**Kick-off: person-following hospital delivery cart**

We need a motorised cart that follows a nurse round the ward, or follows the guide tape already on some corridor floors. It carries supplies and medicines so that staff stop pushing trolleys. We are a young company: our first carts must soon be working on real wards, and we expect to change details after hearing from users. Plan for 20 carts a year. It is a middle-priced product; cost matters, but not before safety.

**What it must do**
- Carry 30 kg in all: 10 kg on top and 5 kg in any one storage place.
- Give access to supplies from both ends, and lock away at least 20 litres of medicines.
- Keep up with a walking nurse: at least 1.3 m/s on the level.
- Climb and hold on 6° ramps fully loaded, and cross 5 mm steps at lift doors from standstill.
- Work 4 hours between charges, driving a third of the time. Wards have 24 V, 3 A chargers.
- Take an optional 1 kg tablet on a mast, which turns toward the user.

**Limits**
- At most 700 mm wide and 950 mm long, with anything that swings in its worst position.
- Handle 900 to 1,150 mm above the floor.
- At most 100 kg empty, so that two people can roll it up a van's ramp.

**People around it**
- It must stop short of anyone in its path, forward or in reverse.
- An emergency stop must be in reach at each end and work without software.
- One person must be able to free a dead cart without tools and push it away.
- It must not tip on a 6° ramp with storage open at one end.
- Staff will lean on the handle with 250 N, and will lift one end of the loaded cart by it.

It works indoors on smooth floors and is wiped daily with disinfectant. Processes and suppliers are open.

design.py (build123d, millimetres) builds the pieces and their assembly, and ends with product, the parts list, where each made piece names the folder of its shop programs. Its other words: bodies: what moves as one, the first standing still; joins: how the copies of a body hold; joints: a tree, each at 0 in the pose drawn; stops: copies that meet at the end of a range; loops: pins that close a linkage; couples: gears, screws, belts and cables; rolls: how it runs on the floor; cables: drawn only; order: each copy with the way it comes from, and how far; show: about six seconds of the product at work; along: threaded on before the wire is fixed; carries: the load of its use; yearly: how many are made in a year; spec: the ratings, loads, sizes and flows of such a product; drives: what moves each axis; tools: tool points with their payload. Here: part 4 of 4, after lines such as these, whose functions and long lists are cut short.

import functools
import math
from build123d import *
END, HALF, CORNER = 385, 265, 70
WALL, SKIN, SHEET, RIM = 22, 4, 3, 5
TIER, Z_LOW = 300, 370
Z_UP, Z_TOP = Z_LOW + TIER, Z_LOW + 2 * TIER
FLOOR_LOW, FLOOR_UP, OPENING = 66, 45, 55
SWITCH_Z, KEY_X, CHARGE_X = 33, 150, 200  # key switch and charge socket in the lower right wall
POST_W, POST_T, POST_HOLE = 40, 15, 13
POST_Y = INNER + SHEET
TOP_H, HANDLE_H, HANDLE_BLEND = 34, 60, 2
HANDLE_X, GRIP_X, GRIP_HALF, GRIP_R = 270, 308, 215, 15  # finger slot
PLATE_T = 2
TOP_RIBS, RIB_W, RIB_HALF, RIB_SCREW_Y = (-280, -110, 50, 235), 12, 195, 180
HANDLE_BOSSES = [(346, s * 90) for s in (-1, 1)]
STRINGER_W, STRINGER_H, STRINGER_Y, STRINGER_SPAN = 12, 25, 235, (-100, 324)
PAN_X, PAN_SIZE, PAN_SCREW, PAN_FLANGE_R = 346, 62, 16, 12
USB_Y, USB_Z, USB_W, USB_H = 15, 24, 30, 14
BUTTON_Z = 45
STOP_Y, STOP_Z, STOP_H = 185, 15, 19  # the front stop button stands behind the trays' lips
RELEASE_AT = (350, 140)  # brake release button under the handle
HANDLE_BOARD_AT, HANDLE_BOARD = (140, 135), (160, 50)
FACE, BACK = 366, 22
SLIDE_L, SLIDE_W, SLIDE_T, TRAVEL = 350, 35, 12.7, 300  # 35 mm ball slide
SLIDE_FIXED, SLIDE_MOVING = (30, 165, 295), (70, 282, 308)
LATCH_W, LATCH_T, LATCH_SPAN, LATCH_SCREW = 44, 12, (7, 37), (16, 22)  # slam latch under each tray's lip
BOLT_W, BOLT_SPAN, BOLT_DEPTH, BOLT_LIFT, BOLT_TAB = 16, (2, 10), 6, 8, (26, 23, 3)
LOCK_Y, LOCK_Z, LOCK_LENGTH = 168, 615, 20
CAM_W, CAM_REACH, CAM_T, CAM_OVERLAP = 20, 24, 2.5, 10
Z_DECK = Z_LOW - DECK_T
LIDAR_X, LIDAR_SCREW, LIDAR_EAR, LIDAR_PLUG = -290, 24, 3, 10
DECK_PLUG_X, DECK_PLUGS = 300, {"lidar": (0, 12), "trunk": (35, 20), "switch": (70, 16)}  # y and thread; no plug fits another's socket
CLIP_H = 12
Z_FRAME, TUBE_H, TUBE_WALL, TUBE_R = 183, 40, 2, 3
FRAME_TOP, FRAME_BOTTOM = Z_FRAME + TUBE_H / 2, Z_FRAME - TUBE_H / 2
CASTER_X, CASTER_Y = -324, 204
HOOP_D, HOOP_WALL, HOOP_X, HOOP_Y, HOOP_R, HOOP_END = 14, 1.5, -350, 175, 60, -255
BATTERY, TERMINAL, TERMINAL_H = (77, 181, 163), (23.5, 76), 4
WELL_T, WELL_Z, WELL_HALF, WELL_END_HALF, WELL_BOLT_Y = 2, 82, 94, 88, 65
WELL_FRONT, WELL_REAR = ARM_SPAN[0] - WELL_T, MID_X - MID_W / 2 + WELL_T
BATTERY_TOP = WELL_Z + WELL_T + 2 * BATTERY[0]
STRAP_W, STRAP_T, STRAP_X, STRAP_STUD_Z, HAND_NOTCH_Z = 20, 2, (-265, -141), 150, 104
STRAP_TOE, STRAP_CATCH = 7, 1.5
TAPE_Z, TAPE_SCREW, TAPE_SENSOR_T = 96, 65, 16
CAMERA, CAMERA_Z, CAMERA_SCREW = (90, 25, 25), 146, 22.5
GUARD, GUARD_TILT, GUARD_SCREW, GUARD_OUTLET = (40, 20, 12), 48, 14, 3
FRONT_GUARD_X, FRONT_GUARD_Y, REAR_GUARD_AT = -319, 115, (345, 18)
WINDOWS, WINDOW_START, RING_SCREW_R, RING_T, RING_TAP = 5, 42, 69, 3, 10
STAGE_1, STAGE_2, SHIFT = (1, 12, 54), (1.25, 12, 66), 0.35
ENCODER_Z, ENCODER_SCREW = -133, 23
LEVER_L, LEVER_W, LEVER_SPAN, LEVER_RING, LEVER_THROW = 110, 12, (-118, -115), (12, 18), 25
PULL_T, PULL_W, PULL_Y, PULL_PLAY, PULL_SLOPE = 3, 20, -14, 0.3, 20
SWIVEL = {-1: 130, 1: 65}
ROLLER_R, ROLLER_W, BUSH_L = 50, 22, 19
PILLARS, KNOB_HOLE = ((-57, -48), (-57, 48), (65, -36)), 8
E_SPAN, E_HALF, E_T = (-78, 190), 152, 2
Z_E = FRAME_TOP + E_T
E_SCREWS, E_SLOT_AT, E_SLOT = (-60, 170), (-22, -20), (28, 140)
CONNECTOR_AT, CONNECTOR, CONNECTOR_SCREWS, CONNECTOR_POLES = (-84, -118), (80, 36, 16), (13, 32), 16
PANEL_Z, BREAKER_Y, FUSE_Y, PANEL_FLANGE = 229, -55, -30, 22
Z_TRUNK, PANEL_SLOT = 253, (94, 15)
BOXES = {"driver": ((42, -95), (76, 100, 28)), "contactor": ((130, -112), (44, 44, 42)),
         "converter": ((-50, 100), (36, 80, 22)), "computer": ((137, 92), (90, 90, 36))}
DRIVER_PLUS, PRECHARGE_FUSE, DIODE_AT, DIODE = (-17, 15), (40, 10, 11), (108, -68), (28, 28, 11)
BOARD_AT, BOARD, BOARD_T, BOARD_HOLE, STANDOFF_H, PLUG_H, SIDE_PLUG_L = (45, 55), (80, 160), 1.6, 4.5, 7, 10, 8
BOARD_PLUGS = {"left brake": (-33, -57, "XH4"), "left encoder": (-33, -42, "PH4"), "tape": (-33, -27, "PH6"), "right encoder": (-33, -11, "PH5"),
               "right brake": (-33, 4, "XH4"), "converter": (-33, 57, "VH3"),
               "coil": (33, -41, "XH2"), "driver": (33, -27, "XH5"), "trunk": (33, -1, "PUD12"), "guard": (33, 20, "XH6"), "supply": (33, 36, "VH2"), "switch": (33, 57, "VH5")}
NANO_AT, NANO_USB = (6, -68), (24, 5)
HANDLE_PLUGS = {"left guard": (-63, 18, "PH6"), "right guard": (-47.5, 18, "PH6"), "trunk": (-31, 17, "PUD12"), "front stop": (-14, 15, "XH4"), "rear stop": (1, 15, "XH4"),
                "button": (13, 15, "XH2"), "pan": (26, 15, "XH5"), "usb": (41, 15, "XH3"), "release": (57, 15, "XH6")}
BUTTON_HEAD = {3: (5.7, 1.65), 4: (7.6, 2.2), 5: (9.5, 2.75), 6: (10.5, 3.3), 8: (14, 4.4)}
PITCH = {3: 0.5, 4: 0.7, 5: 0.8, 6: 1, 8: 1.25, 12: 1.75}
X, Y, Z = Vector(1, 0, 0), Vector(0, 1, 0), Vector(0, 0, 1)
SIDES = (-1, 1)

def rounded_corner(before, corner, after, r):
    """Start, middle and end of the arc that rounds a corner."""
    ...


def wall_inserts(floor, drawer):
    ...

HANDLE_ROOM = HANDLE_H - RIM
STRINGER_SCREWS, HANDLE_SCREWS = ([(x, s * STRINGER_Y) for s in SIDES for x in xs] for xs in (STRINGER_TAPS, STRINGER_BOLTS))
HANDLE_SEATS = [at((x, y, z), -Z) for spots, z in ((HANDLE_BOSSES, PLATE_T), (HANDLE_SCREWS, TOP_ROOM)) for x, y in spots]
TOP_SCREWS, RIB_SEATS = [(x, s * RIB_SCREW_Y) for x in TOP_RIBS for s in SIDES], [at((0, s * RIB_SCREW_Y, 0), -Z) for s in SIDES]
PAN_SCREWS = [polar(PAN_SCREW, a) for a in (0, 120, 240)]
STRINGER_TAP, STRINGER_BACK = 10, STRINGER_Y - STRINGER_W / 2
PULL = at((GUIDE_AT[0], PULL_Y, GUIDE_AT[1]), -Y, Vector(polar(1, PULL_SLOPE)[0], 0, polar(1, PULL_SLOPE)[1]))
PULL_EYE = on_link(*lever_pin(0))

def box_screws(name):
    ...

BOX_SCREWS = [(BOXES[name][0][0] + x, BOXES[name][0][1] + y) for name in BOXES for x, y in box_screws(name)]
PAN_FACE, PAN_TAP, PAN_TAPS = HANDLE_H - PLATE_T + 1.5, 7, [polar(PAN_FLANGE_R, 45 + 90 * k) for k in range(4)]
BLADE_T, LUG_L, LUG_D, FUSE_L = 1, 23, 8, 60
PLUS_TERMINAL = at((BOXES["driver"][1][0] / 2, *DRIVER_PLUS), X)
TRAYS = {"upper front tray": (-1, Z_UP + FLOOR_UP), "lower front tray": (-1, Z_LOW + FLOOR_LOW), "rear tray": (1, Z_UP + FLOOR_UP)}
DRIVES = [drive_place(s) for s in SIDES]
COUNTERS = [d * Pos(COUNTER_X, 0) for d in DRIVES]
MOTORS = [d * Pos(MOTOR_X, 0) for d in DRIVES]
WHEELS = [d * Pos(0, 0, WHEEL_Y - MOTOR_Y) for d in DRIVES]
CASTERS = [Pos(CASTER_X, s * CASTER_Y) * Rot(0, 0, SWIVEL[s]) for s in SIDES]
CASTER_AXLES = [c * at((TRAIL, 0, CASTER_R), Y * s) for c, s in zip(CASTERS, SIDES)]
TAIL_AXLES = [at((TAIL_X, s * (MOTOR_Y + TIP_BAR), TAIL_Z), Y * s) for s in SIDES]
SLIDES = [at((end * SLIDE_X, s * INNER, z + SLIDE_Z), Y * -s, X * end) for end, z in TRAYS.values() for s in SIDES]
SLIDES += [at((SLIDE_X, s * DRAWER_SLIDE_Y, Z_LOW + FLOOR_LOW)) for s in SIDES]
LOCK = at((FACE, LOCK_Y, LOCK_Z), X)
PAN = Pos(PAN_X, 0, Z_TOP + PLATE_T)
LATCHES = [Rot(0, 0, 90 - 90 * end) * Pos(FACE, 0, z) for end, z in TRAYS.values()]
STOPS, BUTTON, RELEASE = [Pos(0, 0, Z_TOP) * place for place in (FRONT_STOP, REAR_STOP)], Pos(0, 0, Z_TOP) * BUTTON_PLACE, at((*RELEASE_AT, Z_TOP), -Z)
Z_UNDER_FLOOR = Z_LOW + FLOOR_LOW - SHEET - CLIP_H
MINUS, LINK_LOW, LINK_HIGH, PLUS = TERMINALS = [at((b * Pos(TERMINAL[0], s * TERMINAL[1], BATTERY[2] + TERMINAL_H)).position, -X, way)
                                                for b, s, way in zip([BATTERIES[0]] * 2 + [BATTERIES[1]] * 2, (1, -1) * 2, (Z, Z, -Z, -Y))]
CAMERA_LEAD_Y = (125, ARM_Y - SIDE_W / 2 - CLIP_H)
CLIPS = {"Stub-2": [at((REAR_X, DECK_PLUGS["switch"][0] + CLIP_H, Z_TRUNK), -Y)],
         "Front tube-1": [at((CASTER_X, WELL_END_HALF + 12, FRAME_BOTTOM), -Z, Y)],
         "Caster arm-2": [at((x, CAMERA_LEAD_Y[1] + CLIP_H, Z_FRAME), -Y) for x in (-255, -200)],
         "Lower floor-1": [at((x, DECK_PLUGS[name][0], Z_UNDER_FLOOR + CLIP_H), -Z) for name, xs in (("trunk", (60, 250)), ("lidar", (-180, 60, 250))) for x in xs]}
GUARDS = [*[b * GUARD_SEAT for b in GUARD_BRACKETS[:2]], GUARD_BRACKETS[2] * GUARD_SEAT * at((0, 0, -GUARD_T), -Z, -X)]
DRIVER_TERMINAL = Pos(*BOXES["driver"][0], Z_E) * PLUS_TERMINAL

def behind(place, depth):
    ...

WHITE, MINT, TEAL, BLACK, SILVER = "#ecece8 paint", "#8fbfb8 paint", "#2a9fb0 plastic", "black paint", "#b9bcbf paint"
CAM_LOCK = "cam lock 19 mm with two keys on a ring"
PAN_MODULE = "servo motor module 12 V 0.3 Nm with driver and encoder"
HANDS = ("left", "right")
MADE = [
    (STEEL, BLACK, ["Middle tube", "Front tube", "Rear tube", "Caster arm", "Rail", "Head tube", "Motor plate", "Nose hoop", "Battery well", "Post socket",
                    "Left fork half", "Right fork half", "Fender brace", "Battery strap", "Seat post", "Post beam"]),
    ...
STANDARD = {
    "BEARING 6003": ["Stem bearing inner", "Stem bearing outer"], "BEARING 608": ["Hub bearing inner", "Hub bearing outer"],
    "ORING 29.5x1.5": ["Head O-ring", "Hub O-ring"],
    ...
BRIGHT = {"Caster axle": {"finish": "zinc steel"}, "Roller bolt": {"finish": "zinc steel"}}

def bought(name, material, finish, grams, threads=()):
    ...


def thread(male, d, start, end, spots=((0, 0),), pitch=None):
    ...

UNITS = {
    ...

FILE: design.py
    "Lock plug": bought(CAM_LOCK, "zinc", "chrome", 14, thread(False, 4, -LOCK_LENGTH - 2.5, 5.5 - LOCK_LENGTH)),
    "Key": bought(CAM_LOCK, "brass", "black plastic", 7),
    "Key ring": bought(CAM_LOCK, "steel", "chrome", 1),
    "Pan module": bought(PAN_MODULE, "aluminium", "#3b3833 paint", 240, thread(False, 3, 0, 8, PAN_SCREWS)),
    "Pan output": bought(PAN_MODULE, "aluminium", "#a59f90 paint", 60, thread(False, 3, PAN_FACE, PAN_FACE - PAN_TAP, PAN_TAPS)),
    "Battery": bought("sealed AGM lead-acid battery 12 V 20 Ah", "ABS", "#2b2b2e plastic", 6400,
                      thread(False, 5, BATTERY[2] + TERMINAL_H, BATTERY[2] + TERMINAL_H - 11, [(TERMINAL[0], s * TERMINAL[1]) for s in SIDES])),
    "Battery fuse": bought("in-line fuse holder with 50 A 32 V fuse and M5 ring terminal", "PA6", "black plastic", 20),
    "Precharge fuse": bought("in-line fuse holder with 0.2 A time-lag fuse 5 x 20 and M4 ring terminal", "PA6", "black plastic", 8),
    "Return diode": bought("power diode 50 A 100 V in an insulated case 28 x 28", "aluminium", "black plastic", 20),
    "Battery lug": bought("crimp ring lug M5 for 6 mm2", "copper", "nickel", 4),
    "Battery connector": bought("keyed two-pole battery connector 50 A with its plug", "PC", "grey plastic", 70),
    "Motor driver": bought("two-channel motor driver 24 V 2 x 25 A, regenerative, with enable input and current limit", "aluminium", BLACK, 260,
                           [*thread(False, 4, 0, 8, box_screws("driver")),
                            {"male": False, "d": 4, "pitch": PITCH[4], "from": list(PLUS_TERMINAL.position), "to": list(behind(PLUS_TERMINAL, 8).position)}]),
    "Contactor": bought("contactor 80 A with 24 V coil", "PA6", "black plastic", 210, thread(False, 4, 0, 8, box_screws("contactor"))),
    "Converter": bought("DC-DC converter 24 V to 12 V 60 W", "aluminium", "aluminium", 110, thread(False, 4, 0, 8, box_screws("converter"))),
    "Computer": bought("fanless mini PC 12 V 15 W with Wi-Fi", "aluminium", BLACK, 420, thread(False, 4, 0, 8, box_screws("computer"))),
    "Breaker": bought("thermal circuit breaker 40 A, push to reset", "PA6", "black plastic", 25, thread(True, 12, -E_T, 8, pitch=1)),
    "Fuse holder": bought("panel fuse holder with 8 A 32 V fuse", "PA6", "black plastic", 8, thread(True, 12, 0, -10, pitch=1)),
    "Key switch": bought("key switch 16 mm 24 V 5 A", "zinc", "chrome", 28, thread(True, 16, 0, -14, pitch=1)),
    "Charge socket": bought("three-pin XLR charge socket 24 V 3 A with inhibit pin", "zinc", "black plastic", 30, thread(True, 24, 0, -14, pitch=1)),
    **{f"{name.title()} connector": bought(f"keyed {poles}-pole bulkhead connector M{DECK_PLUGS[name][1]} {amps} A with its plug", "brass", "black plastic", grams,
                                           thread(True, DECK_PLUGS[name][1], 0, -15, pitch=1))
       for name, poles, amps, grams in (("lidar", 4, 2, 20), ("trunk", 12, 3, 45), ("switch", 5, 7, 30))},
    "Stop button": bought("latching emergency stop button 16 mm, two break contacts 24 V 3 A", "PA6", "red plastic", 24, thread(True, 16, 0, -14, pitch=1)),
    "Release button": bought("flush push button 16 mm, one make and one break contact 24 V 3 A", "zinc", "chrome", 14, thread(True, 16, 0, -12, pitch=1)),
    "Follow button": bought("push button 12 mm 24 V 0.1 A", "PA6", "black plastic", 5, thread(True, 12, 0, -11, pitch=1)),
    "USB socket": bought("push-in USB panel socket 5 V 1 A", "ABS", "white plastic", 6),
    "Lidar": bought("scanning lidar 5 V 1 W, 12 m", "PC", "black plastic", 45),
    "Depth camera": bought("stereo depth camera USB 5 V 3 W, 87 x 58 degrees", "aluminium", BLACK, 75, thread(False, 3, 0, 6, [(s * CAMERA_SCREW, 0) for s in SIDES])),
    "Guard sensor": bought("time-of-flight area sensor 24 V 1 W, 90 x 60 degrees, 2 m, with RS-485 and a contact that is closed while its field is clear", "PC", "black plastic", 20,
                           thread(False, 3, 0, 6, [(s * GUARD_SCREW, 0) for s in SIDES])),
    "Tape sensor": bought("optical floor tape sensor 24 V 1 W, with 0-10 V and 24 V PNP outputs", "aluminium", "black plastic", 150),
    **{f"Panel nut {d}": bought(f"panel nut M{d} x 1", "brass", "nickel", 3, thread(False, d, 0, 3, pitch=1)) for d in (12, 16, 19, 20, 24)},
}


def copies(name, count, group=0):
    """The names of the group-th run of count copies of a piece."""
    return [f"{name}-{group * count + k + 1}" for k in range(count)]


def kit(group, **counts):
    """The group-th run of copies of several pieces."""
    return [copy for name, count in counts.items() for copy in copies(name.replace("_", " "), count, group)]


def put(names, way=None, travel=30):
    return {"put": [names] if isinstance(names, str) else names, **({"from": [round(v, 6) for v in way], "travel": travel} if way else {})}


def group(name, *steps):
    return {"group": name, "steps": list(steps)}


def way_of(place, way=Z):
    return (place * Pos(way)).position - place.position


def hinge(name, on, place, axis=None, **more):
    return {"name": name, "type": "hinge", "on": on, "moves": name, "at": list(place.position), "axis": list(axis or way_of(place)), **more}


bodies, joints, couples, drives, stops, joins = {"frame": ["Middle tube-1"]}, [], [], [], [], []

# Chassis, MIG-welded in a jig
joins += [[a, b, "weld"] for a, b in [("Middle tube-1", "Post socket-1"), ("Seat post-1", "Post beam-1")]]
joins += [[stud, "Battery well-1", "press"] for stud in copies("Strap stud", 4) + copies("Sensor stud", 2)]
joins += [[nut, tube, "crimp"] for nut, tube in zip(copies("Plate rivet nut", 4) + copies("Well rivet nut", 4), copies("Rail", 2) * 2 + ["Front tube-1"] * 2 + ["Middle tube-1"] * 2)]
joins += [[nut, "Electronics plate-1", "crimp"] for nut in copies("Lid rivet nut", 2)]
joins += [[piece, seat, "glue"] for piece, seat in zip(copies("Foam strip", 2) + copies("Battery buffer", 2), copies("Battery strap", 2) + ["Battery well-1", "Front tube-1"])]
joins += [[piece, seat, "glue"] for piece, seat in zip(copies("Well strip", 4) + copies("Strap pad", 4), ["Battery well-1"] * 3 + ["Middle tube-1"] + sorted(copies("Battery strap", 2) * 2))]
CLIP_SEATS = {f"Cable clip-{k + 1}": seat for k, seat in enumerate(seat for seat, places in CLIPS.items() for _ in places)}
joins += [[clip, seat, "glue"] for clip, seat in CLIP_SEATS.items()]
for k, hand in enumerate(HANDS):
    n = k + 1
    joins += [[a, b, "weld"] for a, b in [("Middle tube-1", f"Caster arm-{n}"), ("Front tube-1", f"Caster arm-{n}"), ("Front tube-1", f"Head tube-{n}"), ("Middle tube-1", f"Rail-{n}"),
                                          ("Rear tube-1", f"Rail-{n}"), (f"Rail-{n}", f"Motor plate-{n}"), (f"Motor plate-{n}", f"Fender brace-{n}"), (f"Caster arm-{n}", "Nose hoop-1"),
                                          (f"Left fork half-{n}", f"Right fork half-{n}"), (f"Left fork half-{n}", f"Stem-{n}"), (f"Right fork half-{n}", f"Stem-{n}")]]
    joins += [[a, b, "press"] for a, b in [(f"Tube plug-{n}", f"Caster arm-{n}"), (f"Tube plug-{n + 2}", f"Rail-{n}"), (f"Hoop plug-{n}", "Nose hoop-1"), (f"Beam plug-{n}", "Post beam-1"),
                                           (f"Encoder disc-{n}", f"Motor rotor-{n}"), *[(ring, f"Head tube-{n}") for ring in copies("Stem bearing outer", 2, k)],
                                           *[(ring, f"Caster hub-{n}") for ring in copies("Hub bearing outer", 2, k)]]]
    joins += [[a, b, "press"] for a, b in [(f"Caster tyre-{n}", f"Caster hub-{n}"), (f"Head O-ring-{n}", f"Head tube-{n}"), (f"Hub O-ring-{n}", f"Wheel rim-{n}")]]
    joins += [[f"Reflector-{n}", f"Caster arm-{n}", "glue"], [f"Circlip-{n}", f"Head tube-{n}", "snap"], *[[p, f"Fender brace-{n}", "glue"] for p in copies("Fender pad", 2, k)]]
    bodies |= {
        f"{hand} wheel": kit(k, Output_shaft=1, Output_bearing_inner=2, Axle_shim=1, Axle_key=1, Wheel_rim=1, Drive_tyre=1, Rim_ring=1, Rim_screw=WINDOWS, Axle_washer=1, Axle_nut=1,
                             Hub_cap=1) + [f"Hub O-ring-{n}"],
        f"{hand} countershaft": kit(k, Countershaft=1, Counter_bearing_inner=2),
        f"{hand} rotor": kit(k, Motor_rotor=1, Rotor_bearing_inner=2, Brake_disc=1, Encoder_disc=1),
        f"{hand} swivel": kit(k, Left_fork_half=1, Right_fork_half=1, Stem=1, Stem_bearing_inner=2, Stem_sleeve=1, Stem_washer=1, Stem_screw=1, Hub_bearing_inner=2,
                              Axle_spacer=3, Caster_axle=1, Caster_nut=1),
        f"{hand} caster": kit(k, Caster_hub=1, Caster_tyre=1, Hub_bearing_outer=2),
        f"{hand} roller": kit(k, Roller=1)}
    joints += [hinge(f"{hand} wheel", "frame", WHEELS[k], Y), hinge(f"{hand} countershaft", "frame", COUNTERS[k], Y), hinge(f"{hand} rotor", "frame", MOTORS[k], Y),
               hinge(f"{hand} swivel", "frame", CASTERS[k] * Pos(0, 0, Z_FRAME)), hinge(f"{hand} caster", f"{hand} swivel", CASTER_AXLES[k], way_of(CASTERS[k], Y)),
               hinge(f"{hand} roller", "frame", TAIL_AXLES[k] * Pos(0, 0, BUSH_L / 2), Y)]
    couples += [{"follows": f"{hand} countershaft", "drive": f"{hand} wheel", "ratio": -STAGE_2[2] / STAGE_2[1], "between": [f"Countershaft-{n}", f"Output shaft-{n}"]},
                {"follows": f"{hand} rotor", "drive": f"{hand} countershaft", "ratio": -STAGE_1[2] / STAGE_1[1], "between": [f"Motor rotor-{n}", f"Countershaft-{n}"]}]
    # 0.45 Nm at 3200 rpm, and 0.55 Nm at the 11 A that the driver is set to, through 24.75:1 at 90%. With the rated loads all at the rear, the casters would lift at 14 Nm.
    # The controller reverses at 0.5 m/s at most.
    drives += [{"joint": f"{hand} wheel", "by": [f"Motor stator-{n}", f"Motor rotor-{n}"], "rated": 10, "peak": 12.3, "speed": 775, "brake": True}]

# One pull on the knob lifts both brake levers, and their detents keep them there
bodies |= {"freewheel": kit(0, Brake_lever=2, Lever_tie=1, Lever_screw=2, Link_clip=1), "pull": kit(0, Pull_link=1, Freewheel_knob=1, Knob_screw=1)}
joints += [hinge("freewheel", "frame", MOTORS[0] * Pos(0, 0, sum(LEVER_SPAN) / 2), range=[0, LEVER_THROW], holds_by=["Brake lever-1", "Brake-1"]),
           hinge("pull", "freewheel", PULL * Pos(*PULL_EYE, PULL_T / 2))]
loops = [{"between": ["pull", "frame"], "type": "slot", "at": list((PULL * Pos(0, 0, PULL_T / 2)).position), "axis": list(way_of(PULL)), "along": list(way_of(PULL, X))}]
stops += [{"joint": "freewheel", "at": 0, "between": ["Pull link-1", "Guide pin-1"]}, {"joint": "freewheel", "at": LEVER_THROW, "between": ["Brake lever-1", "Brake-1"]}]

for k, (name, end) in enumerate([*[(name, end) for name, (end, _) in TRAYS.items()], ("drawer", 1)]):
    pair = [f"Slide runner-{2 * k + 1}", f"Slide channel-{2 * k + 1}"]
    bodies[name] = kit(k, Slide_runner=2) + (kit(k, Tray=1, Tray_screw=2 * len(SLIDE_MOVING), Latch_case=1, Latch_screw=2) if name in TRAYS else
                                            kit(0, Drawer_shell=1, Drawer_floor=1, Drawer_back=1, Drawer_screw=2 * len(SLIDE_MOVING), Lock_body=1, Panel_nut_19=1, Bow_handle=1, Bow_screw=2))
    joints += [{"name": name, "type": "slide", "on": "frame", "moves": name, "at": list(SLIDES[2 * k].position), "axis": [end, 0, 0], "range": [0, TRAVEL], "holds_by": pair,
                "after": {f"{name} latch": BOLT_LIFT} if name in TRAYS else {"lock": 90}}]
    stops += [{"joint": name, "at": where, "between": pair} for where in (0, TRAVEL)]
for k, name in enumerate(TRAYS):
    latch, pair = f"{name} latch", kit(k, Latch_bolt=1, Latch_case=1)
    bodies[latch] = pair[:1]
    joints += [{"name": latch, "type": "slide", "on": name, "moves": latch, "at": list((LATCHES[k] * Pos(LATCH_T / 2, 0, LATCH_SCREW[1])).position), "axis": [0, 0, 1],
                "range": [0, BOLT_LIFT], "holds_by": pair}]
    stops += [{"joint": latch, "at": where, "between": pair} for where in (0, BOLT_LIFT)]
bodies |= {"lock": kit(0, Lock_plug=1, Lock_cam=1, Cam_washer=1, Cam_screw=1, Key=2, Key_ring=1), "pan": ["Pan output-1"]}
joints += [hinge("lock", "drawer", LOCK, range=[0, 90], holds_by=["Lock plug-1", "Lock body-1"]), hinge("pan", "frame", PAN, range=[-170, 170])]
stops += [{"joint": "lock", "at": where, "between": ["Lock plug-1", "Lock body-1"]} for where in (0, 90)]
drives += [{"joint": "pan", "by": ["Pan module-1", "Pan output-1"], "rated": 0.3, "peak": 0.6, "speed": 180, "brake": False}]

# The ABS sections are solvent-welded; each tier and the top frame is then filled, sanded and painted as one.
WALL_NAMES = ["Lower left wall-1", "Lower right wall-1", "Upper wall-1", "Upper wall-2"]
SILLS = {"Lower": ["Lower sill-1", "Drawer sill-1"], "Upper": copies("Upper sill", 2)}
TOP_SECTIONS = ["Top front-1", *copies("Top rail", 2), "Top rear-1"]
WALL_LINERS = [[f"Lower liner-{n}", f"Drawer liner-{n}"] for n in (1, 2)] + [copies("Upper liner", 2, k) for k in (0, 1)]
LOW_INSERTS, UP_INSERTS = len(wall_inserts(FLOOR_LOW, True)), len(wall_inserts(FLOOR_UP, False))
WALL_INSERTS = [copies("Wall insert", LOW_INSERTS, k) for k in (0, 1)] + [[f"Wall insert-{2 * LOW_INSERTS + k * UP_INSERTS + j + 1}" for j in range(UP_INSERTS)] for k in (0, 1)]
for k, wall in enumerate(WALL_NAMES):
    tier = "Lower" if k < 2 else "Upper"
    joins += [[piece, wall, "glue"] for piece in WALL_LINERS[k] + SILLS[tier] + [f"{tier} floor-1"] + ([] if k < 2 else ["Soffit-1", f"Badge-{k - 1}"])]
    joins += [[piece, wall, "press"] for piece in WALL_INSERTS[k] + (copies("Foot insert", 2, k) if k < 2 else [])]
joins += [[sheet, end, "glue"] for sheet, tier in (("Lower floor-1", "Lower"), ("Upper floor-1", "Upper"), ("Soffit-1", "Upper")) for end in SILLS[tier]]
joins += [[rail, end, "glue"] for rail in TOP_SECTIONS[1:3] for end in TOP_SECTIONS[::3]] + [[piece, "Inlay-1", "glue"] for piece in TOP_SECTIONS + copies("Top rib", len(TOP_RIBS))]
joins += [[a, b, "glue"] for a, b in [("Divider-1", "Lower floor-1"), ("Drawer floor-1", "Drawer shell-1"), ("Drawer back-1", "Drawer shell-1"), ("Drawer back-1", "Drawer floor-1")]]
joins += [[f"{size} holder-1", "Inlay-1", "glue"] for size in ("Large", "Small", "Stepped")]
RIB_INSERTS, HANDLE_INSERTS = {f"Top rib-{k + 1}": copies("Top insert", 2, k) for k in range(len(TOP_RIBS))}, copies("Handle insert", len(HANDLE_SEATS))
joins += [[piece, seat, "press"] for seat, pieces in {"Upper sill-2": copies("Keeper insert", 2), "Handle-1": HANDLE_INSERTS, **RIB_INSERTS}.items() for piece in pieces]
joins += [["USB socket-1", "Handle-1", "press"]]  # it snaps in by its tabs


def clip_step(seat):
    return put([clip for clip in CLIP_SEATS if CLIP_SEATS[clip] == seat], way_of(CLIPS[seat][0]))


def cap_steps(name, n, way):
    return [group(f"{name} cap {n}", put(f"{name} cap-{n}"), put(f"{name} O-ring-{n}", -way, 10)), put(f"@{name} cap {n}", way)]


def caster_steps(k):
    n, axle = k + 1, way_of(CASTER_AXLES[k])
    bearings = [[f"{name} bearing {ring}-{2 * k + j}" for ring in ("inner", "outer")] for name in ("Hub", "Stem") for j in (1, 2)]
    spacers = copies("Axle spacer", 3, k)
    return [group(f"caster wheel {n}", put(f"Caster hub-{n}"), put(f"Caster tyre-{n}", axle, 50), put(bearings[0], -axle), put(spacers[1], axle, 40), put(bearings[1], axle),
                  put(spacers[0], -axle), put(spacers[2], axle)),
            group(f"caster {n}", put(f"Left fork half-{n}"), put(f"Right fork half-{n}", way_of(CASTERS[k], Y)), put(f"Stem-{n}", Z), put(f"@caster wheel {n}", -Z, 120), put(f"Caster axle-{n}", -axle, 90), put(f"Caster nut-{n}", axle)),
            put(bearings[3], -Z, 50), put([f"Head sleeve-{n}", f"Stem sleeve-{n}"], -Z, 40), put(bearings[2], -Z), put(f"Circlip-{n}", -Z, 10),
            put(f"@caster {n}", -Z, 70), put(f"Stem washer-{n}", Z), put(f"Stem screw-{n}", Z), *cap_steps("Head", n, Z)]


def gearmotor_steps(k):
    n, out = k + 1, Y * SIDES[k]
    unit = kit(k, Gear_case=1, Gear_cover=1, Output_shaft=1, Output_bearing_inner=2, Output_bearing_outer=2, Shaft_seal=1, Countershaft=1, Counter_bearing_inner=2, Counter_bearing_outer=2,
               Motor_stator=1, Brush_housing=1, Motor_rotor=1, Rotor_bearing_inner=2, Rotor_bearing_outer=2, Brake=1, Brake_lever=1, Brake_disc=1)
    return [group(f"drive {n}", put(unit), put(kit(k, Encoder=1, Encoder_disc=1), -out), put(copies("Encoder screw", 2, k), -out), put(f"Axle shim-{n}", out, 60),
                  put(f"Axle key-{n}", way_of(DRIVES[k], X), 10)),
            put(f"@drive {n}", -Z, 120), put(copies("Gearbox bolt", 4, k), -out)]


def rear_frame_steps():
    nuts, screws = copies("Slot nut", 12), copies("Bracket screw", 12)
    steps = [put("Cross bar-1")]
    for k, s in enumerate(SIDES):
        n, mine = k + 1, nuts[6 * k:6 * k + 6]
        steps += [put(mine[2 - 2 * k], Y * s, 120), put(mine[2 * k], Y * s, 60), put(f"Upright-{n}", Z), put(f"Profile bolt-{n}", -Z, 50), put(mine[1::2], Z, 280)]
        for j, a in enumerate(SIDES):
            steps += [put(f"Corner bracket-{3 * k + j + 1}", Z, 40), put(screws[6 * k + 2 * j], Z, 16), put(screws[6 * k + 2 * j + 1], Y * a, 16)]
        steps += [put(f"Stay-{n}", -X), put(mine[4], -X, 130), put(f"Corner bracket-{3 * k + 3}", -Z, 40), put(screws[6 * k + 4], -Z, 16), put(screws[6 * k + 5], -X, 16),
                  put(f"Stub-{n}", -Z), put(f"Profile bolt-{n + 2}", Z, 50)]
    return [group("rear frame", *steps), put("@rear frame", Z, 40), put(copies("Stub bolt", 2), -Z, 60), clip_step("Stub-2")]


def wheel_steps(k):
    n, out = k + 1, Y * SIDES[k]
    return [put(f"Anti-tip arm-{n}", out), put(copies("Arm bolt", 2, k), out, 40), put(copies("Arm nut", 2, k), -out), put(f"Roller bush-{n}", out), put(f"Roller-{n}", out),
            put(f"Roller washer-{n}", out), put(f"Roller bolt-{n}", out, 60),
            group(f"wheel {n}", put(f"Wheel rim-{n}"), put(f"Drive tyre-{n}", -out, 70), put(f"Rim ring-{n}", -out), put(copies("Rim screw", WINDOWS, k), -out)),
            put(f"@wheel {n}", out, 70), put(f"Axle washer-{n}", out, 40), put(f"Axle nut-{n}", out, 40), *cap_steps("Hub", n, out)]


def board_steps(k, board):
    return [put(copies("Standoff", 4, k), Z), put(copies("Standoff screw", 4, k), -Z), put(board, Z), put(copies("Board screw", 4, k), Z)]


def guard_steps(k, way):
    sensor, screws = f"Guard sensor-{k + 1}", copies("Guard screw", 2, k)
    return [group(f"guard {k + 1}", put(f"Guard bracket-{k + 1}"), put(sensor, way_of(GUARDS[k])), put(screws, -way_of(GUARDS[k]))), put(f"@guard {k + 1}", way)]


def freewheel_steps():
    return [group("pull", put("Pull link-1"), put("Freewheel knob-1", way_of(PULL, X)), put("Knob screw-1", -way_of(PULL, X), 15), put("Link guide-1", -Y), put("Guide pin-1", Y),
                  put("Guide nut-1", -Y), put("Lever tie-1", Y, 40), put("Link clip-1", -X, 15)),
            put("@pull", X, 250), put(copies("Guide screw", 2), -Z), put("Lever screw-1", -Y, 15), put("Lever screw-2", Y, 15)]


def wall_steps(k):
    inward = Y * -SIDES[k % 2]
    last = put(copies("Foot insert", 2, k), -Z) if k < 2 else put(f"Badge-{k - 1}", -inward)
    return group(f"wall {k + 1}", put(WALL_NAMES[k]), put(WALL_INSERTS[k], inward), put(WALL_LINERS[k], inward), last)


def tie_steps(tier):
    return [step for j in range(4 * tier, 4 * tier + 4) for step in (put(f"Tie plate-{j + 1}", Y * -SIDES[j % 2]), put(copies("Tie screw", 4, j), Y * -SIDES[j % 2]))]


def tray_steps(k):
    end = list(TRAYS.values())[k][0]
    steps = [step for j, s in enumerate(SIDES) for step in (put(kit(2 * k + j, Slide_channel=1, Slide_runner=1), Y * -s), put(copies("Slide screw", 3, 2 * k + j), Y * -s))]
    steps += [put(f"Tray-{k + 1}", X * end, 380)] + [{"put": copies("Tray screw", len(SLIDE_MOVING), 2 * k + j), "path": [[0, -30 * s, 0], [0, 0, 60], [400 * end, 0, 0]]} for j, s in enumerate(SIDES)]
    return steps + [{"put": kit(k, Latch_case=1, Latch_bolt=1), "path": [[0, 0, BOLT_LIFT], [0, 300, 0]]},
                    {"put": copies("Latch screw", 2, k), "path": [[-15 * end, 0, 0], [0, 0, 60], [100 * end, 0, 0]]}]


def over_the_nose(names, lowest, *first):
    """Up until the lowest point clears the nose hoop, and forward under the lidar."""
    return {"put": names, "path": [*first, [0, 0, FRAME_TOP + HOOP_D + 8 - lowest], [-300, 0, 0]]}


order = [
    put("Middle tube-1"), put(copies("Caster arm", 2), Z, 50), put("Front tube-1", -X), put(copies("Head tube", 2), Z, 60), put(copies("Rail", 2), X), put("Rear tube-1", Z, 50),
    put(copies("Motor plate", 2), -Z, 50), put("Fender brace-1", -Y), put("Fender brace-2", Y), put("Nose hoop-1", Z),
    put("Post socket-1", Z), put(copies("Plate rivet nut", 4), Z), put(copies("Well rivet nut", 4), -Z),
    put(copies("Tube plug", 4) + copies("Hoop plug", 2), X, 15), put("Reflector-1", -Y), put("Reflector-2", Y), clip_step("Front tube-1"), clip_step("Caster arm-2"),
    put(copies("Fender pad", 4), Z), put("Battery buffer-2", X), put("Well strip-4", -X),
    group("well", put("Battery well-1"), put(copies("Strap stud", 4)[::2], Y), put(copies("Strap stud", 4)[1::2], -Y), put(copies("Sensor stud", 2), -X), put("Battery buffer-1", X),
          put("Well strip-1", Y), put("Well strip-2", -Y), put("Well strip-3", -X), put("Depth camera-1", -X), put(copies("Camera screw", 2), X)),
    put("@well", -Z, 100), put(copies("Well bolt", 2), -Z, 110), put(copies("Well bolt", 2, 1), -Z), put("Tape sensor-1", X), put(copies("Sensor nut", 2), X),
    *caster_steps(0), *caster_steps(1), *gearmotor_steps(0), *gearmotor_steps(1), *rear_frame_steps(), *wheel_steps(0), *wheel_steps(1),
    group("driver", put("Motor driver-1"), put("Precharge fuse-1", X), put("Driver screw-1", X)),
    group("electronics", put("Electronics plate-1"), {"put": ["Slot edging-1", "Panel edging-1"], "in_place": "wound"}, put(copies("Lid rivet nut", 2), Z),
          put("Breaker-1", -X), put("Panel nut 12-1", X), put("Fuse holder-1", X, 40), put("Panel nut 12-3", -X, 35), {"put": ["Computer-1"], "path": [[-25, 0, 0], [0, 0, 80]]},
          put("@driver", Z, 50), put(["Contactor-1", "Converter-1", "Battery connector-1", "Return diode-1"], Z, 50), put(copies("Unit screw", len(BOX_SCREWS)), -Z),
          put("Diode screw-1", Z), put("Diode nut-1", -Z),
          put(copies("Connector screw", 2), Z), put(copies("Connector nut", 2), -Z), *board_steps(0, "Interface board-1"),
          put(copies("Pillar", len(PILLARS)), Z), put(copies("Pillar screw", len(PILLARS)), -Z)),
    put("@electronics", Z, 180), put(copies("Plate screw", 4), Z), put("Electronics lid-1", Z, 130), put(copies("Lid screw", 2), Z),
    group("seat post", put("Seat post-1"), put("Post beam-1", Z), put("Beam plug-1", -Y), put("Beam plug-2", Y)), put("@seat post", Z, 100), put("Cross bolt-1", -Y, 60), put("Cross nut-1", Y),
    group("deck", put("Deck-1"), put(copies("Post", 2), Z), put(copies("Post screw", 4), -Z), put("Cross tie-1", X), *[put(copies("Cross tie screw", 2, k), Y * s) for k, s in enumerate(SIDES)],
          put(copies("Floor spacer", 4), Z), put(copies("Deck screw", 4), -Z), put("Lidar-1", -Z), put(copies("Lidar screw", 2), -Z),
          *guard_steps(2, -Z), put(copies("Rear guard screw", 2), -Z), put([f"{name.title()} connector-1" for name in DECK_PLUGS], -Z), put(["Panel nut 12-4", "Panel nut 20-1", "Panel nut 16-5"], Z)),
    put("@deck", Z, 80), put(copies("Beam bolt", 4), -Z, 38), put(copies("Beam nut", 4), Z, 15), put(copies("Deck bolt", 2), Z), *freewheel_steps(),
    # The trunk is laid in the right post's groove, with its plug on, before the tiers go over the posts
    *[wall_steps(k) for k in range(4)],
    group("lower tier", put("@wall 1"), put(SILLS["Lower"], Y), put("Lower floor-1", Y), put("@wall 2", Y), clip_step("Lower floor-1"),
          put(["Key switch-1", "Charge socket-1"], Y, 40), put(["Panel nut 16-1", "Panel nut 24-1"], -Y)),
    put("@lower tier", Z, 620), put(copies("Deck screw", 4, 1), -Z, 15), *tie_steps(0), put("Divider-1", Z, 250), *tray_steps(1),
    *[put(kit(j, Slide_channel=1, Slide_runner=1), Z) for j in (6, 7)], put(copies("Slide screw", 22)[18:], Z),
    group("drawer", put("Drawer shell-1"), put("Bow handle-1", X), put(copies("Bow screw", 2), -X), put("Drawer floor-1", -Z), put("Drawer back-1", -X), put(kit(0, Lock_body=1, Lock_plug=1, Key=2, Key_ring=1), X), put("Panel nut 19-1", -X),
          put("Lock cam-1", -X), put("Cam washer-1", -X), put("Cam screw-1", -X)),
    put("@drawer", X, 380), put(copies("Drawer screw", 2 * len(SLIDE_MOVING)), Z),
    group("upper tier", put("@wall 3"), put(SILLS["Upper"], Y), put(copies("Keeper insert", 2), -Z), put("Upper floor-1", Y), put("@wall 4", Y), put("Soffit-1", -Z),
          put("Keeper-1", -Z), put(copies("Keeper screw", 2), -Z)),
    put("@upper tier", Z, 330), *tie_steps(1),

    # Every lead is plugged in while the handle board lies open. The pan module's lead is laid with the handle, and waits in its opening with 150 of slack.
    # The worktop goes on last, over 250 of slack in the front stop button's lead.
    group("top plate", put("Top plate-1"), put(["Left stringer-1", "Right stringer-1"], Z), put(copies("Stringer screw", len(STRINGER_SCREWS)), -Z), *board_steps(1, "Handle board-1"),
          put("Release button-1", -Z), put("Panel nut 16-4", Z), *guard_steps(0, Z), *guard_steps(1, Z), put(copies("Front guard screw", 4), -Z), put(copies("Front guard nut", 4), Z)),
    put("@top plate", Z), put(copies("Stringer bolt", 4), Z),
    group("handle", put("Handle-1"), put(HANDLE_INSERTS, -Z), put("Follow button-1", -X, 20), put("Panel nut 12-2", X, 12), put("USB socket-1", X),
          put("Stop button-2", way_of(STOPS[1]), 50), put("Panel nut 16-3", -way_of(STOPS[1]), 24)),
    put("@handle", Z, 70), put(copies("Top screw", len(TOP_SCREWS + HANDLE_BOSSES))[len(TOP_SCREWS):], -Z), put(copies("Handle screw", len(HANDLE_SCREWS)), -Z, 40),
    put(["Pan module-1", "Pan output-1"], Z, 70), put(copies("Pan screw", 3), -Z),
    *[group(rib, put(rib), put(inserts, -Z)) for rib, inserts in RIB_INSERTS.items()],
    group("worktop", put("Top front-1"), put(copies("Top rail", 2), X), put("Top rear-1", X), put("Stop button-1", -X, 40), put("Panel nut 16-2", X), put("Inlay-1", Z),
          *[put(f"@{rib}", -Z) for rib in RIB_INSERTS], put([f"{size} holder-1" for size in ("Large", "Small", "Stepped")], Z)),
    put("@worktop", Z, 70), put(copies("Top screw", len(TOP_SCREWS)), -Z), *tray_steps(0), *tray_steps(2),
    # Batteries and shroud go on last. They are changed from the front, one battery at a time, with the cart on its wheels and the well in place.
    group("lower battery", put("Battery-1"), put(copies("Battery lug", 2), -X), put(copies("Terminal screw", 2), -X)),
    over_the_nose(["@lower battery"], WELL_Z + WELL_T), over_the_nose(["Battery-2"], BATTERY_TOP - BATTERY[0]),
    *[group(f"strap {n}", put(f"Battery strap-{n}"), put(f"Foam strip-{n}", -Z), put(f"Strap pad-{2 * n - 1}", Y), put(f"Strap pad-{2 * n}", -Y)) for n in (1, 2)],
    *[over_the_nose([f"@strap {n}"], STRAP_STUD_Z - STRAP_TOE - STRAP_CATCH, [0, 0, -STRAP_CATCH], [-STRAP_W / 2 - 3, 0, 0]) for n in (2, 1)],
    put(copies("Strap nut", 4)[::2], -Y), put(copies("Strap nut", 4)[1::2], Y),
    {"put": ["Battery fuse-1", "Battery lug-3"], "path": [[-3, 0, 0], [0, 0, 65], [-150, 0, 0]]}, put(copies("Terminal screw", 2, 1), -X),
    {"put": ["Shroud-1"], "path": [[0, 0, 40], [-245, 0, 0], [0, 0, 26], [-450, 0, 0]]}, put(copies("Shroud knob", len(PILLARS)), Z, 20),
]


def cable(d, colour, *corners):
    """A cable along straight runs, with bends of 3.5 diameters."""
    spots = [Vector(c) for c in corners]
    through = [(spots[0], spots[1] - spots[0])]
    for before, corner, after in zip(spots, spots[1:], spots[2:]):
        start, _, end = rounded_corner(before, corner, after, 3.5 * d)
        through += [(start, corner - before), (end, after - corner)]
    through += [(spots[-1], spots[-1] - spots[-2])]
    through = [p for k, p in enumerate(through) if k == 0 or (p[0] - through[k - 1][0]).length > 0.5]
    return {"d": d, "finish": f"{colour} rubber", "through": [["frame", list(p), list(way.normalized())] for p, way in through]}


def motor_lead(k, r, z, x, height):
    """From an outlet on the motor forward to x, and up to a height."""
    start, way = (MOTORS[k] * Pos(r, 0, z)).position, way_of(MOTORS[k], X)
    return start, start + way * ((x - start.X) / way.X), (x, start.Y, height)


def board_plug(name, height, aside=0):
    """Over a socket of the interface board at a height, and down into it."""
    x, y = BOARD_AT[0] + BOARD_PLUGS[name][0], BOARD_AT[1] + BOARD_PLUGS[name][1] + aside
    return (x, y, height), (x, y, Z_E + STANDOFF_H + BOARD_T + PLUG_H)


def box_top(name, x, y, height):
    """Out of a socket in a unit's top, and up to a height."""
    return (x, y, Z_E + BOXES[name][1][2]), (x, y, height)


def handle_plug(name, y, height):
    """Out of a socket of the handle board, across to y, and to a height over the top plate."""
    x, mouth = HANDLE_BOARD_AT[0] + HANDLE_PLUGS[name][0], HANDLE_BOARD_AT[1] + HANDLE_PLUGS[name][1] + SIDE_PLUG_L
    return (x, mouth, Z_LEAD), (x, y, Z_TOP + height)


def handle_lead(name, height, y):
    """From the handle board through the handle's right arm, and along the grip to y."""
    return *handle_plug(name, ARM_WAY, height), (GRIP_WAY, ARM_WAY, Z_TOP + height), (GRIP_WAY, y, Z_TOP + height)


def guard_lead(k, *corners):
    """Out of a guard sensor's right end, and on."""
    start = (GUARDS[k] * Pos(GUARD[0] / 2 + GUARD_OUTLET, 0, GUARD[2] / 2)).position
    return start, start + Y * GUARD_TURN, *corners


def front_guard_lead(k, name):
    """Along the front rib, and between the ribs' ends and the stringer to the handle board."""
    x, y = GUARD_WAYS[k]
    return guard_lead(k, (x, SIDES[k] * FRONT_GUARD_Y + GUARD[0] / 2 + GUARD_OUTLET + GUARD_TURN, Z_TOP + 7), (x, y, Z_TOP + 7), *handle_plug(name, y, 7)[::-1])


def lug_end(place):
    return (place * Pos(LUG_L, 0, LUG_D / 2)).position


def to_deck(name):
    """Through the panel's slot, back, and up into a deck connector."""
    y = DECK_PLUGS[name][0]
    return (PANEL_APPROACH, y, Z_TRUNK), (DECK_PLUG_X, y, Z_TRUNK), (DECK_PLUG_X, y, Z_DECK - 24)


def from_deck(name, height, aside=0):
    """Out of the top of a deck connector, and up to a height."""
    x, y = DECK_PLUG_X + aside, DECK_PLUGS[name][0]
    return (x, y, Z_DECK + 15), (x, y, height)


Z_LEAD, Z_RIM_WAY, GROOVE_Y = Z_TOP + PLATE_T + STRINGER_H / 2, Z_TOP + 23, POST_Y + POST_T - 5
ARM_WAY, GRIP_WAY, TRUNK_WAY, STOP_WAY, TRUNK_TURN = (GRIP_HALF + RIM + STRINGER_BACK) / 2, GRIP_X + 2 * RIM, 206, 219, STRINGER_SPAN[0] - 35
GUARD_TURN, GUARD_WAYS = 14.5, ((-291, 201), (-305, 209))
CONNECTOR_X, POLE_Y = ([middle + s * size / 2 for s in SIDES] for middle, size in zip(CONNECTOR_AT, (CONNECTOR[0], CONNECTOR_POLES)))
Z_POLE, LUG_X, TAPE_LEAD_X, Z_UNDER_FRAME = Z_E + CONNECTOR[2] / 2, lug_end(PLUS).X, WELL_REAR + TAPE_SENSOR_T / 2, FRAME_BOTTOM - CLIP_H
DRIVER_X, COMPUTER_X = ([BOXES[name][0][0] + s * BOXES[name][1][0] / 2 for s in SIDES] for name in ("driver", "computer"))
BREAKER_BACK, PANEL_APPROACH, RISER, MOTOR_RISER = E_SPAN[1] - E_T - 38, E_SPAN[1] - 15, E_SLOT_AT[0] + 9, E_SLOT_AT[0] - 4
NANO_PLUG = Vector(BOARD_AT[0] + NANO_AT[0] + NANO_USB[0], BOARD_AT[1] + NANO_AT[1], Z_E + STANDOFF_H + BOARD_T + NANO_USB[1])
Z_SWITCH, Z_DIODE, REAR_GUARD_WAY = Z_LOW + SWITCH_Z, Z_E + DIODE[2] / 2, REAR_GUARD_AT[1] + GUARD[0] / 2 + GUARD_OUTLET + GUARD_TURN
PRECHARGE_END, STOP_TERMINAL = (DRIVER_TERMINAL * Pos(PRECHARGE_FUSE[0], 0, PRECHARGE_FUSE[2] / 2)).position, (STOPS[1] * Pos(0, 0, -22)).position - Z * 8

# 24 V, 40 A on 6 mm2: two 12 V 20 Ah batteries, linked by a 50 A fuse; battery connector, breaker, contactor, motor driver.
# The driver gives each motor 9 A rated and 11 A at most, on 2 x 1.5 mm2. The return diode leads its surges past the open contactor to the batteries, on 6 mm2 behind the breaker.
# 24 V, 0.2 A on 0.25 mm2: a time-lag fuse on the driver's plus terminal guards the one wire by which the board charges the driver (0.5 A for a moment) and reads its voltage.
#   It also guards the board's charging resistor against a shorted driver. The board takes no current from that wire.
# 24 V, 8 A on 1 mm2: from the breaker's load side through the panel's fuse to the interface board. That fuses each branch: key switch 5 A and charge socket 4 A
#   (0.75 mm2, through the switch connector), and behind the key converter 3 A, stop rail 2 A, trunk 1.5 A (0.25 mm2), stop channels, rear guard and tape sensor 0.5 A.
# Stop: two channels of opposite potential run through the trunk and both stop buttons, the first also through both freewheel levers' switches. Each holds a
#   force-guided relay, and the relays' make contacts in series feed the stop rail.
# Protective stop: the release button's break contact and the three guard sensors' contacts in series hold a third relay, which passes the stop rail on to the drive rail:
#   contactor coil (0.3 A), both brakes (0.4 A each) and the driver's enable input. Zener clamps drop the coils out quickly.
#   The controller reads each relay's break contact and the driver's voltage, and doesn't start with a relay or the contactor stuck.
# Guards (RS-485): the front pair sees what stands or hangs in the cabinet's way, over its width and up to 950 high, and the rear one sees the floor and legs behind the uprights, where the lidar is blind.
#   The controller picks their fields by way and speed, from 200 at 0.5 m/s to 1000 at full speed; without its word they keep the largest.
#   Down a ramp, which it knows by the wheels' overrun, it keeps the largest field and 1 m/s at most.
# Brake release: the button under the handle drops the drive rail and feeds the brakes from the stop rail, so the key and either stop button override it. The controller reads it,
#   and opens the brakes only under walking pace and for a minute at a time. The freewheel knob serves without power.
# 12 V, 5 A: converter to the computer, whose USB ports feed and read the lidar (0.2 A), the depth camera (0.6 A) and the interface board's microcontroller.
#   The camera watches the floor and what stands under and over the lidar's plane, and the microcontroller stops the drives when the computer falls silent.
# 5 V, 1 A: the interface board's converter, for its microcontroller, the buzzer that sounds while the cart drives, and both encoders. The board sends the driver its serial commands.
# 12 V and 5 V, 1 A each: the handle board's converters, for the pan module (RS-485) and the USB socket. The follow button returns through the trunk.
#   A tablet on the pan flange talks to the computer by Wi-Fi, and charges from the USB socket.
# 3 A charge: the socket's third pin inhibits driving.
# A cable with several cores is one line, and the plugs at its ends, its slack and the trunk's braided sleeve are left off
cables = [
    cable(6, "red", lug_end(PLUS), (LUG_X, POLE_Y[0], lug_end(PLUS).Z), (-170, POLE_Y[0], Z_POLE), (CONNECTOR_X[0], POLE_Y[0], Z_POLE)),  # plus
    cable(6, "black", lug_end(MINUS), (LUG_X, -TERMINAL[1], 165), (LUG_X, POLE_Y[1], 200), (-170, POLE_Y[1], Z_POLE), (CONNECTOR_X[0], POLE_Y[1], Z_POLE)),  # minus
    cable(6, "black", lug_end(LINK_LOW), (LINK_HIGH * Pos(FUSE_L, 0, LUG_D / 2)).position),  # link
    cable(6, "red", (CONNECTOR_X[1], POLE_Y[0], Z_POLE), (-32, POLE_Y[0], Z_POLE), (-2, POLE_Y[0], 240), (20, POLE_Y[0], 240), (110, BREAKER_Y, 240), (BREAKER_BACK, BREAKER_Y, 240)),  # plus to the breaker
    cable(6, "black", (CONNECTOR_X[1], POLE_Y[1], Z_POLE), (DRIVER_X[0], POLE_Y[1], Z_POLE)),  # minus to the driver
    cable(6, "red", (BREAKER_BACK, BREAKER_Y, 220), (125, BREAKER_Y, 220), (125, -90, 220)),  # breaker to the contactor
    cable(6, "red", (108, -112, 220), (DRIVER_TERMINAL * Pos(0, 0, BLADE_T + BUTTON_HEAD[4][1])).position),  # contactor to the driver
    cable(6, "red", (DRIVER_X[1], -112, Z_DIODE), (102, -112, Z_DIODE), (102, DIODE_AT[1] - DIODE[1] / 2, Z_DIODE)),  # driver to the return diode
    cable(6, "red", (116, DIODE_AT[1] - DIODE[1] / 2, Z_DIODE), (116, -90, Z_DIODE)),  # return diode to the contactor's supply side
    cable(1.5, "red", PRECHARGE_END, PRECHARGE_END + Y * 28, (95, -30, 244), (95, board_plug("driver", 244, 4.5)[0][1], 244), *board_plug("driver", 244, 4.5)),  # precharge fuse to the board
    cable(7, "black", *motor_lead(0, 47, -88, MOTOR_RISER, 226), (DRIVER_X[0], -72, 226)),  # left motor
    cable(7, "black", *motor_lead(1, 47, -88, MOTOR_RISER, 0)[:2], (MOTOR_RISER, -56, 140), (MOTOR_RISER, -56, 226), (DRIVER_X[0], -56, 226)),  # right motor
    cable(4, "grey", *motor_lead(0, 32, -124, RISER, 250), *board_plug("left brake", 250)),
    cable(4, "grey", *motor_lead(0, 23, ENCODER_Z - 8.5, RISER, 250), *board_plug("left encoder", 250)),
    cable(4, "grey", *motor_lead(1, 23, ENCODER_Z - 8.5, RISER, 250), *board_plug("right encoder", 250)),
    cable(4, "grey", *motor_lead(1, 32, -124, RISER, 250), *board_plug("right brake", 250)),
    cable(4, "grey", (TAPE_LEAD_X, 0, TAPE_Z + 17), (TAPE_LEAD_X, 0, Z_UNDER_FRAME), (RISER, 0, Z_UNDER_FRAME), (RISER, 0, 250), *board_plug("tape", 250)),
    cable(4, "black", (CASTER_X, CAMERA[0] / 2, Z_UNDER_FRAME), (CASTER_X, CAMERA_LEAD_Y[0], Z_UNDER_FRAME), (-285, CAMERA_LEAD_Y[0], Z_UNDER_FRAME), (-285, CAMERA_LEAD_Y[1], Z_FRAME),
          (-170, CAMERA_LEAD_Y[1], Z_FRAME), (-170, 125, 157), (-70, 125, 157), (MOTOR_RISER, 40, 157), (MOTOR_RISER, 40, 266), (60, 109, 266), *box_top("computer", 110, 109, 266)[::-1]),  # depth camera
    cable(4, "red", *box_top("converter", -50, 112, 246), *board_plug("converter", 246)),
    cable(4, "red", (-32, 133, 220), (-18, 133, 220), (0, 133, 238), (COMPUTER_X[0], 133, 238)),  # converter to the computer
    cable(4, "blue", NANO_PLUG, (120, NANO_PLUG.Y, NANO_PLUG.Z), (120, 47, NANO_PLUG.Z)),  # microcontroller's USB socket to the computer
    cable(3, "grey", *box_top("contactor", 130, -112, 267), *board_plug("coil", 267)),
    cable(4, "grey", *box_top("driver", 44, -59, 250), *board_plug("driver", 250)),
    cable(4, "red", (165, BREAKER_Y + 7, PANEL_Z), (165, FUSE_Y - 6, PANEL_Z)),  # breaker to the panel's fuse
    cable(2.5, "red", (E_SPAN[1] - 32, FUSE_Y, PANEL_Z), (135, FUSE_Y, PANEL_Z), (135, FUSE_Y, 267), *board_plug("supply", 267, 2)),
    cable(2.5, "black", *box_top("driver", 70, -109, 261), (100, 10, 261), *board_plug("supply", 261, -2)),
    cable(7, "black", *board_plug("trunk", Z_TRUNK)[::-1], *to_deck("trunk")),  # trunk, under the deck
    cable(7, "black", *from_deck("trunk", Z_UNDER_FLOOR), (0, DECK_PLUGS["trunk"][0], Z_UNDER_FLOOR), (0, GROOVE_Y, Z_UNDER_FLOOR), (0, GROOVE_Y, Z_RIM_WAY), (TRUNK_TURN, GROOVE_Y, Z_RIM_WAY),
          (TRUNK_TURN, TRUNK_WAY, Z_RIM_WAY), *handle_plug("trunk", TRUNK_WAY, Z_RIM_WAY - Z_TOP)[::-1]),  # trunk, up the right post and round the stringer's front end
    cable(6, "grey", *board_plug("switch", Z_TRUNK)[::-1], (140, DECK_PLUGS["switch"][0], Z_TRUNK), *to_deck("switch")[1:]),  # key switch and charge socket, under the deck
    cable(4, "grey", *from_deck("switch", Z_SWITCH, -3), (KEY_X, 150, Z_SWITCH), (KEY_X, HALF - 28, Z_SWITCH)),
    cable(4, "grey", *from_deck("switch", Z_SWITCH, 3), (CHARGE_X, 190, Z_SWITCH), (CHARGE_X, HALF - 26, Z_SWITCH)),
    cable(4, "blue", *box_top("computer", 120, 68, 267), (148, 10, 267), *to_deck("lidar")),  # lidar, under the deck
    cable(4, "blue", (LIDAR_X + LIDAR_PLUG, 0, Z_DECK + 8), (LIDAR_X + LIDAR_PLUG, 0, Z_UNDER_FLOOR), *from_deck("lidar", Z_UNDER_FLOOR)[::-1]),  # lidar, over the deck
    cable(4, "red", *handle_plug("front stop", STOP_WAY, 7), (-328, STOP_WAY, Z_TOP + 7), (-328, STOP_Y, Z_TOP + STOP_Z), (28 - END, STOP_Y, Z_TOP + STOP_Z)),
    cable(4, "red", *handle_plug("rear stop", ARM_WAY, 10), (STRINGER_SPAN[1] + 2, ARM_WAY, Z_TOP + 10), (STOP_TERMINAL.X, STOP_TERMINAL.Y, Z_TOP + 10), STOP_TERMINAL),
    cable(4, "grey", *front_guard_lead(0, "left guard")),
    cable(4, "grey", *front_guard_lead(1, "right guard")),
    cable(4, "grey", *guard_lead(2, (255, REAR_GUARD_WAY, Z_TRUNK), (140, REAR_GUARD_WAY, Z_TRUNK), *board_plug("guard", Z_TRUNK))),
    cable(3, "grey", *handle_lead("button", 23.5, 150), (GRIP_WAY, 60, Z_TOP + BUTTON_Z), (GRIP_WAY, 6, Z_TOP + BUTTON_Z)),
    cable(4, "grey", *handle_lead("pan", 19, 80), (330, 15, Z_TOP + 19)),
    cable(4, "grey", *handle_lead("release", 14.5, RELEASE_AT[1]), (RELEASE_AT[0] - 8, RELEASE_AT[1], Z_TOP + 14.5)),
    cable(3, "grey", *handle_lead("usb", 5.5, 175), (372, 175, Z_TOP + 5.5), (376, 80, Z_TOP + USB_Z), (376, USB_Y + USB_W / 2, Z_TOP + USB_Z)),
]

product = {
    "name": "Person-following hospital delivery cart",
    "yearly": 20,
    "pieces": {**{name: {"folder": name.lower().replace(" ", "_").replace("-", "_"), "material": material, "finish": finish} for material, finish, names in MADE for name in names},
               **{name: {"bought": size} | BRIGHT.get(name, {}) for size, names in STANDARD.items() for name in names}, **UNITS},
    "bodies": bodies, "joins": joins, "joints": joints, "stops": stops, "loops": loops, "couples": couples, "drives": drives, "order": order, "cables": cables,
    "rolls": {"along": [-1, 0, 0], "wheels": [["left wheel", "Drive tyre-1"], ["right wheel", "Drive tyre-2"]]},
    "tools": [{"on": "Inlay-1", "at": [-50, 0, Z_TOP + TOP_H], "payload_kg": 30}, {"on": "Pan output-1", "at": [PAN_X, 0, Z_TOP + PLATE_T + PAN_FACE], "payload_kg": 1}],
    "carries": [{"on": ["Inlay-1"], "newtons": 100}, *[{"on": [tray], "newtons": 50} for tray in copies("Tray", 3)], {"on": ["Drawer floor-1"], "newtons": 50}],
    "show": [
        {"move": {"roll": 150, "left swivel": -SWIVEL[-1], "right swivel": -SWIVEL[1]}, "seconds": 1},
        {"move": {"roll": 700, "left caster": -420, "right caster": -420, "pan": 170}, "seconds": 1.6},
        {"move": {**{f"{name} latch": BOLT_LIFT for name in TRAYS}, "lock": 90}, "seconds": 0.3},
        {"move": {"upper front tray": TRAVEL}, "seconds": 0.7},
        {"move": {"upper front tray": 0, "lower front tray": TRAVEL, "drawer": TRAVEL}, "seconds": 0.9},
        {"move": {"lower front tray": 0, "drawer": 0, "rear tray": TRAVEL, "pan": 0}, "seconds": 0.9},
        {"move": {"rear tray": 0}, "seconds": 0.7},
        {"move": {**{f"{name} latch": 0 for name in TRAYS}, "lock": 0}, "seconds": 0.3},
    ],
    "spec": {"grams": 73000, "volts": 24, "watts": 350, "size": [825, 590, 1030],
             "loads": [{"on": "Handle-1", "newtons": 250, "way": [0, 0, -1], "at": [PAN_X, 120, Z_TOP + HANDLE_H]},
                       {"on": "Handle-1", "newtons": 460, "way": [0, 0, 1], "at": [PAN_X, 120, Z_TOP + HANDLE_ROOM]},  # lifts the laden cart's drive wheels
                       {"on": "Lock cam-1", "newtons": 200, "way": [-1, 0, 0], "at": [FACE - LOCK_LENGTH, LOCK_Y, LOCK_Z + CAM_REACH - CAM_OVERLAP / 2]}]},
}
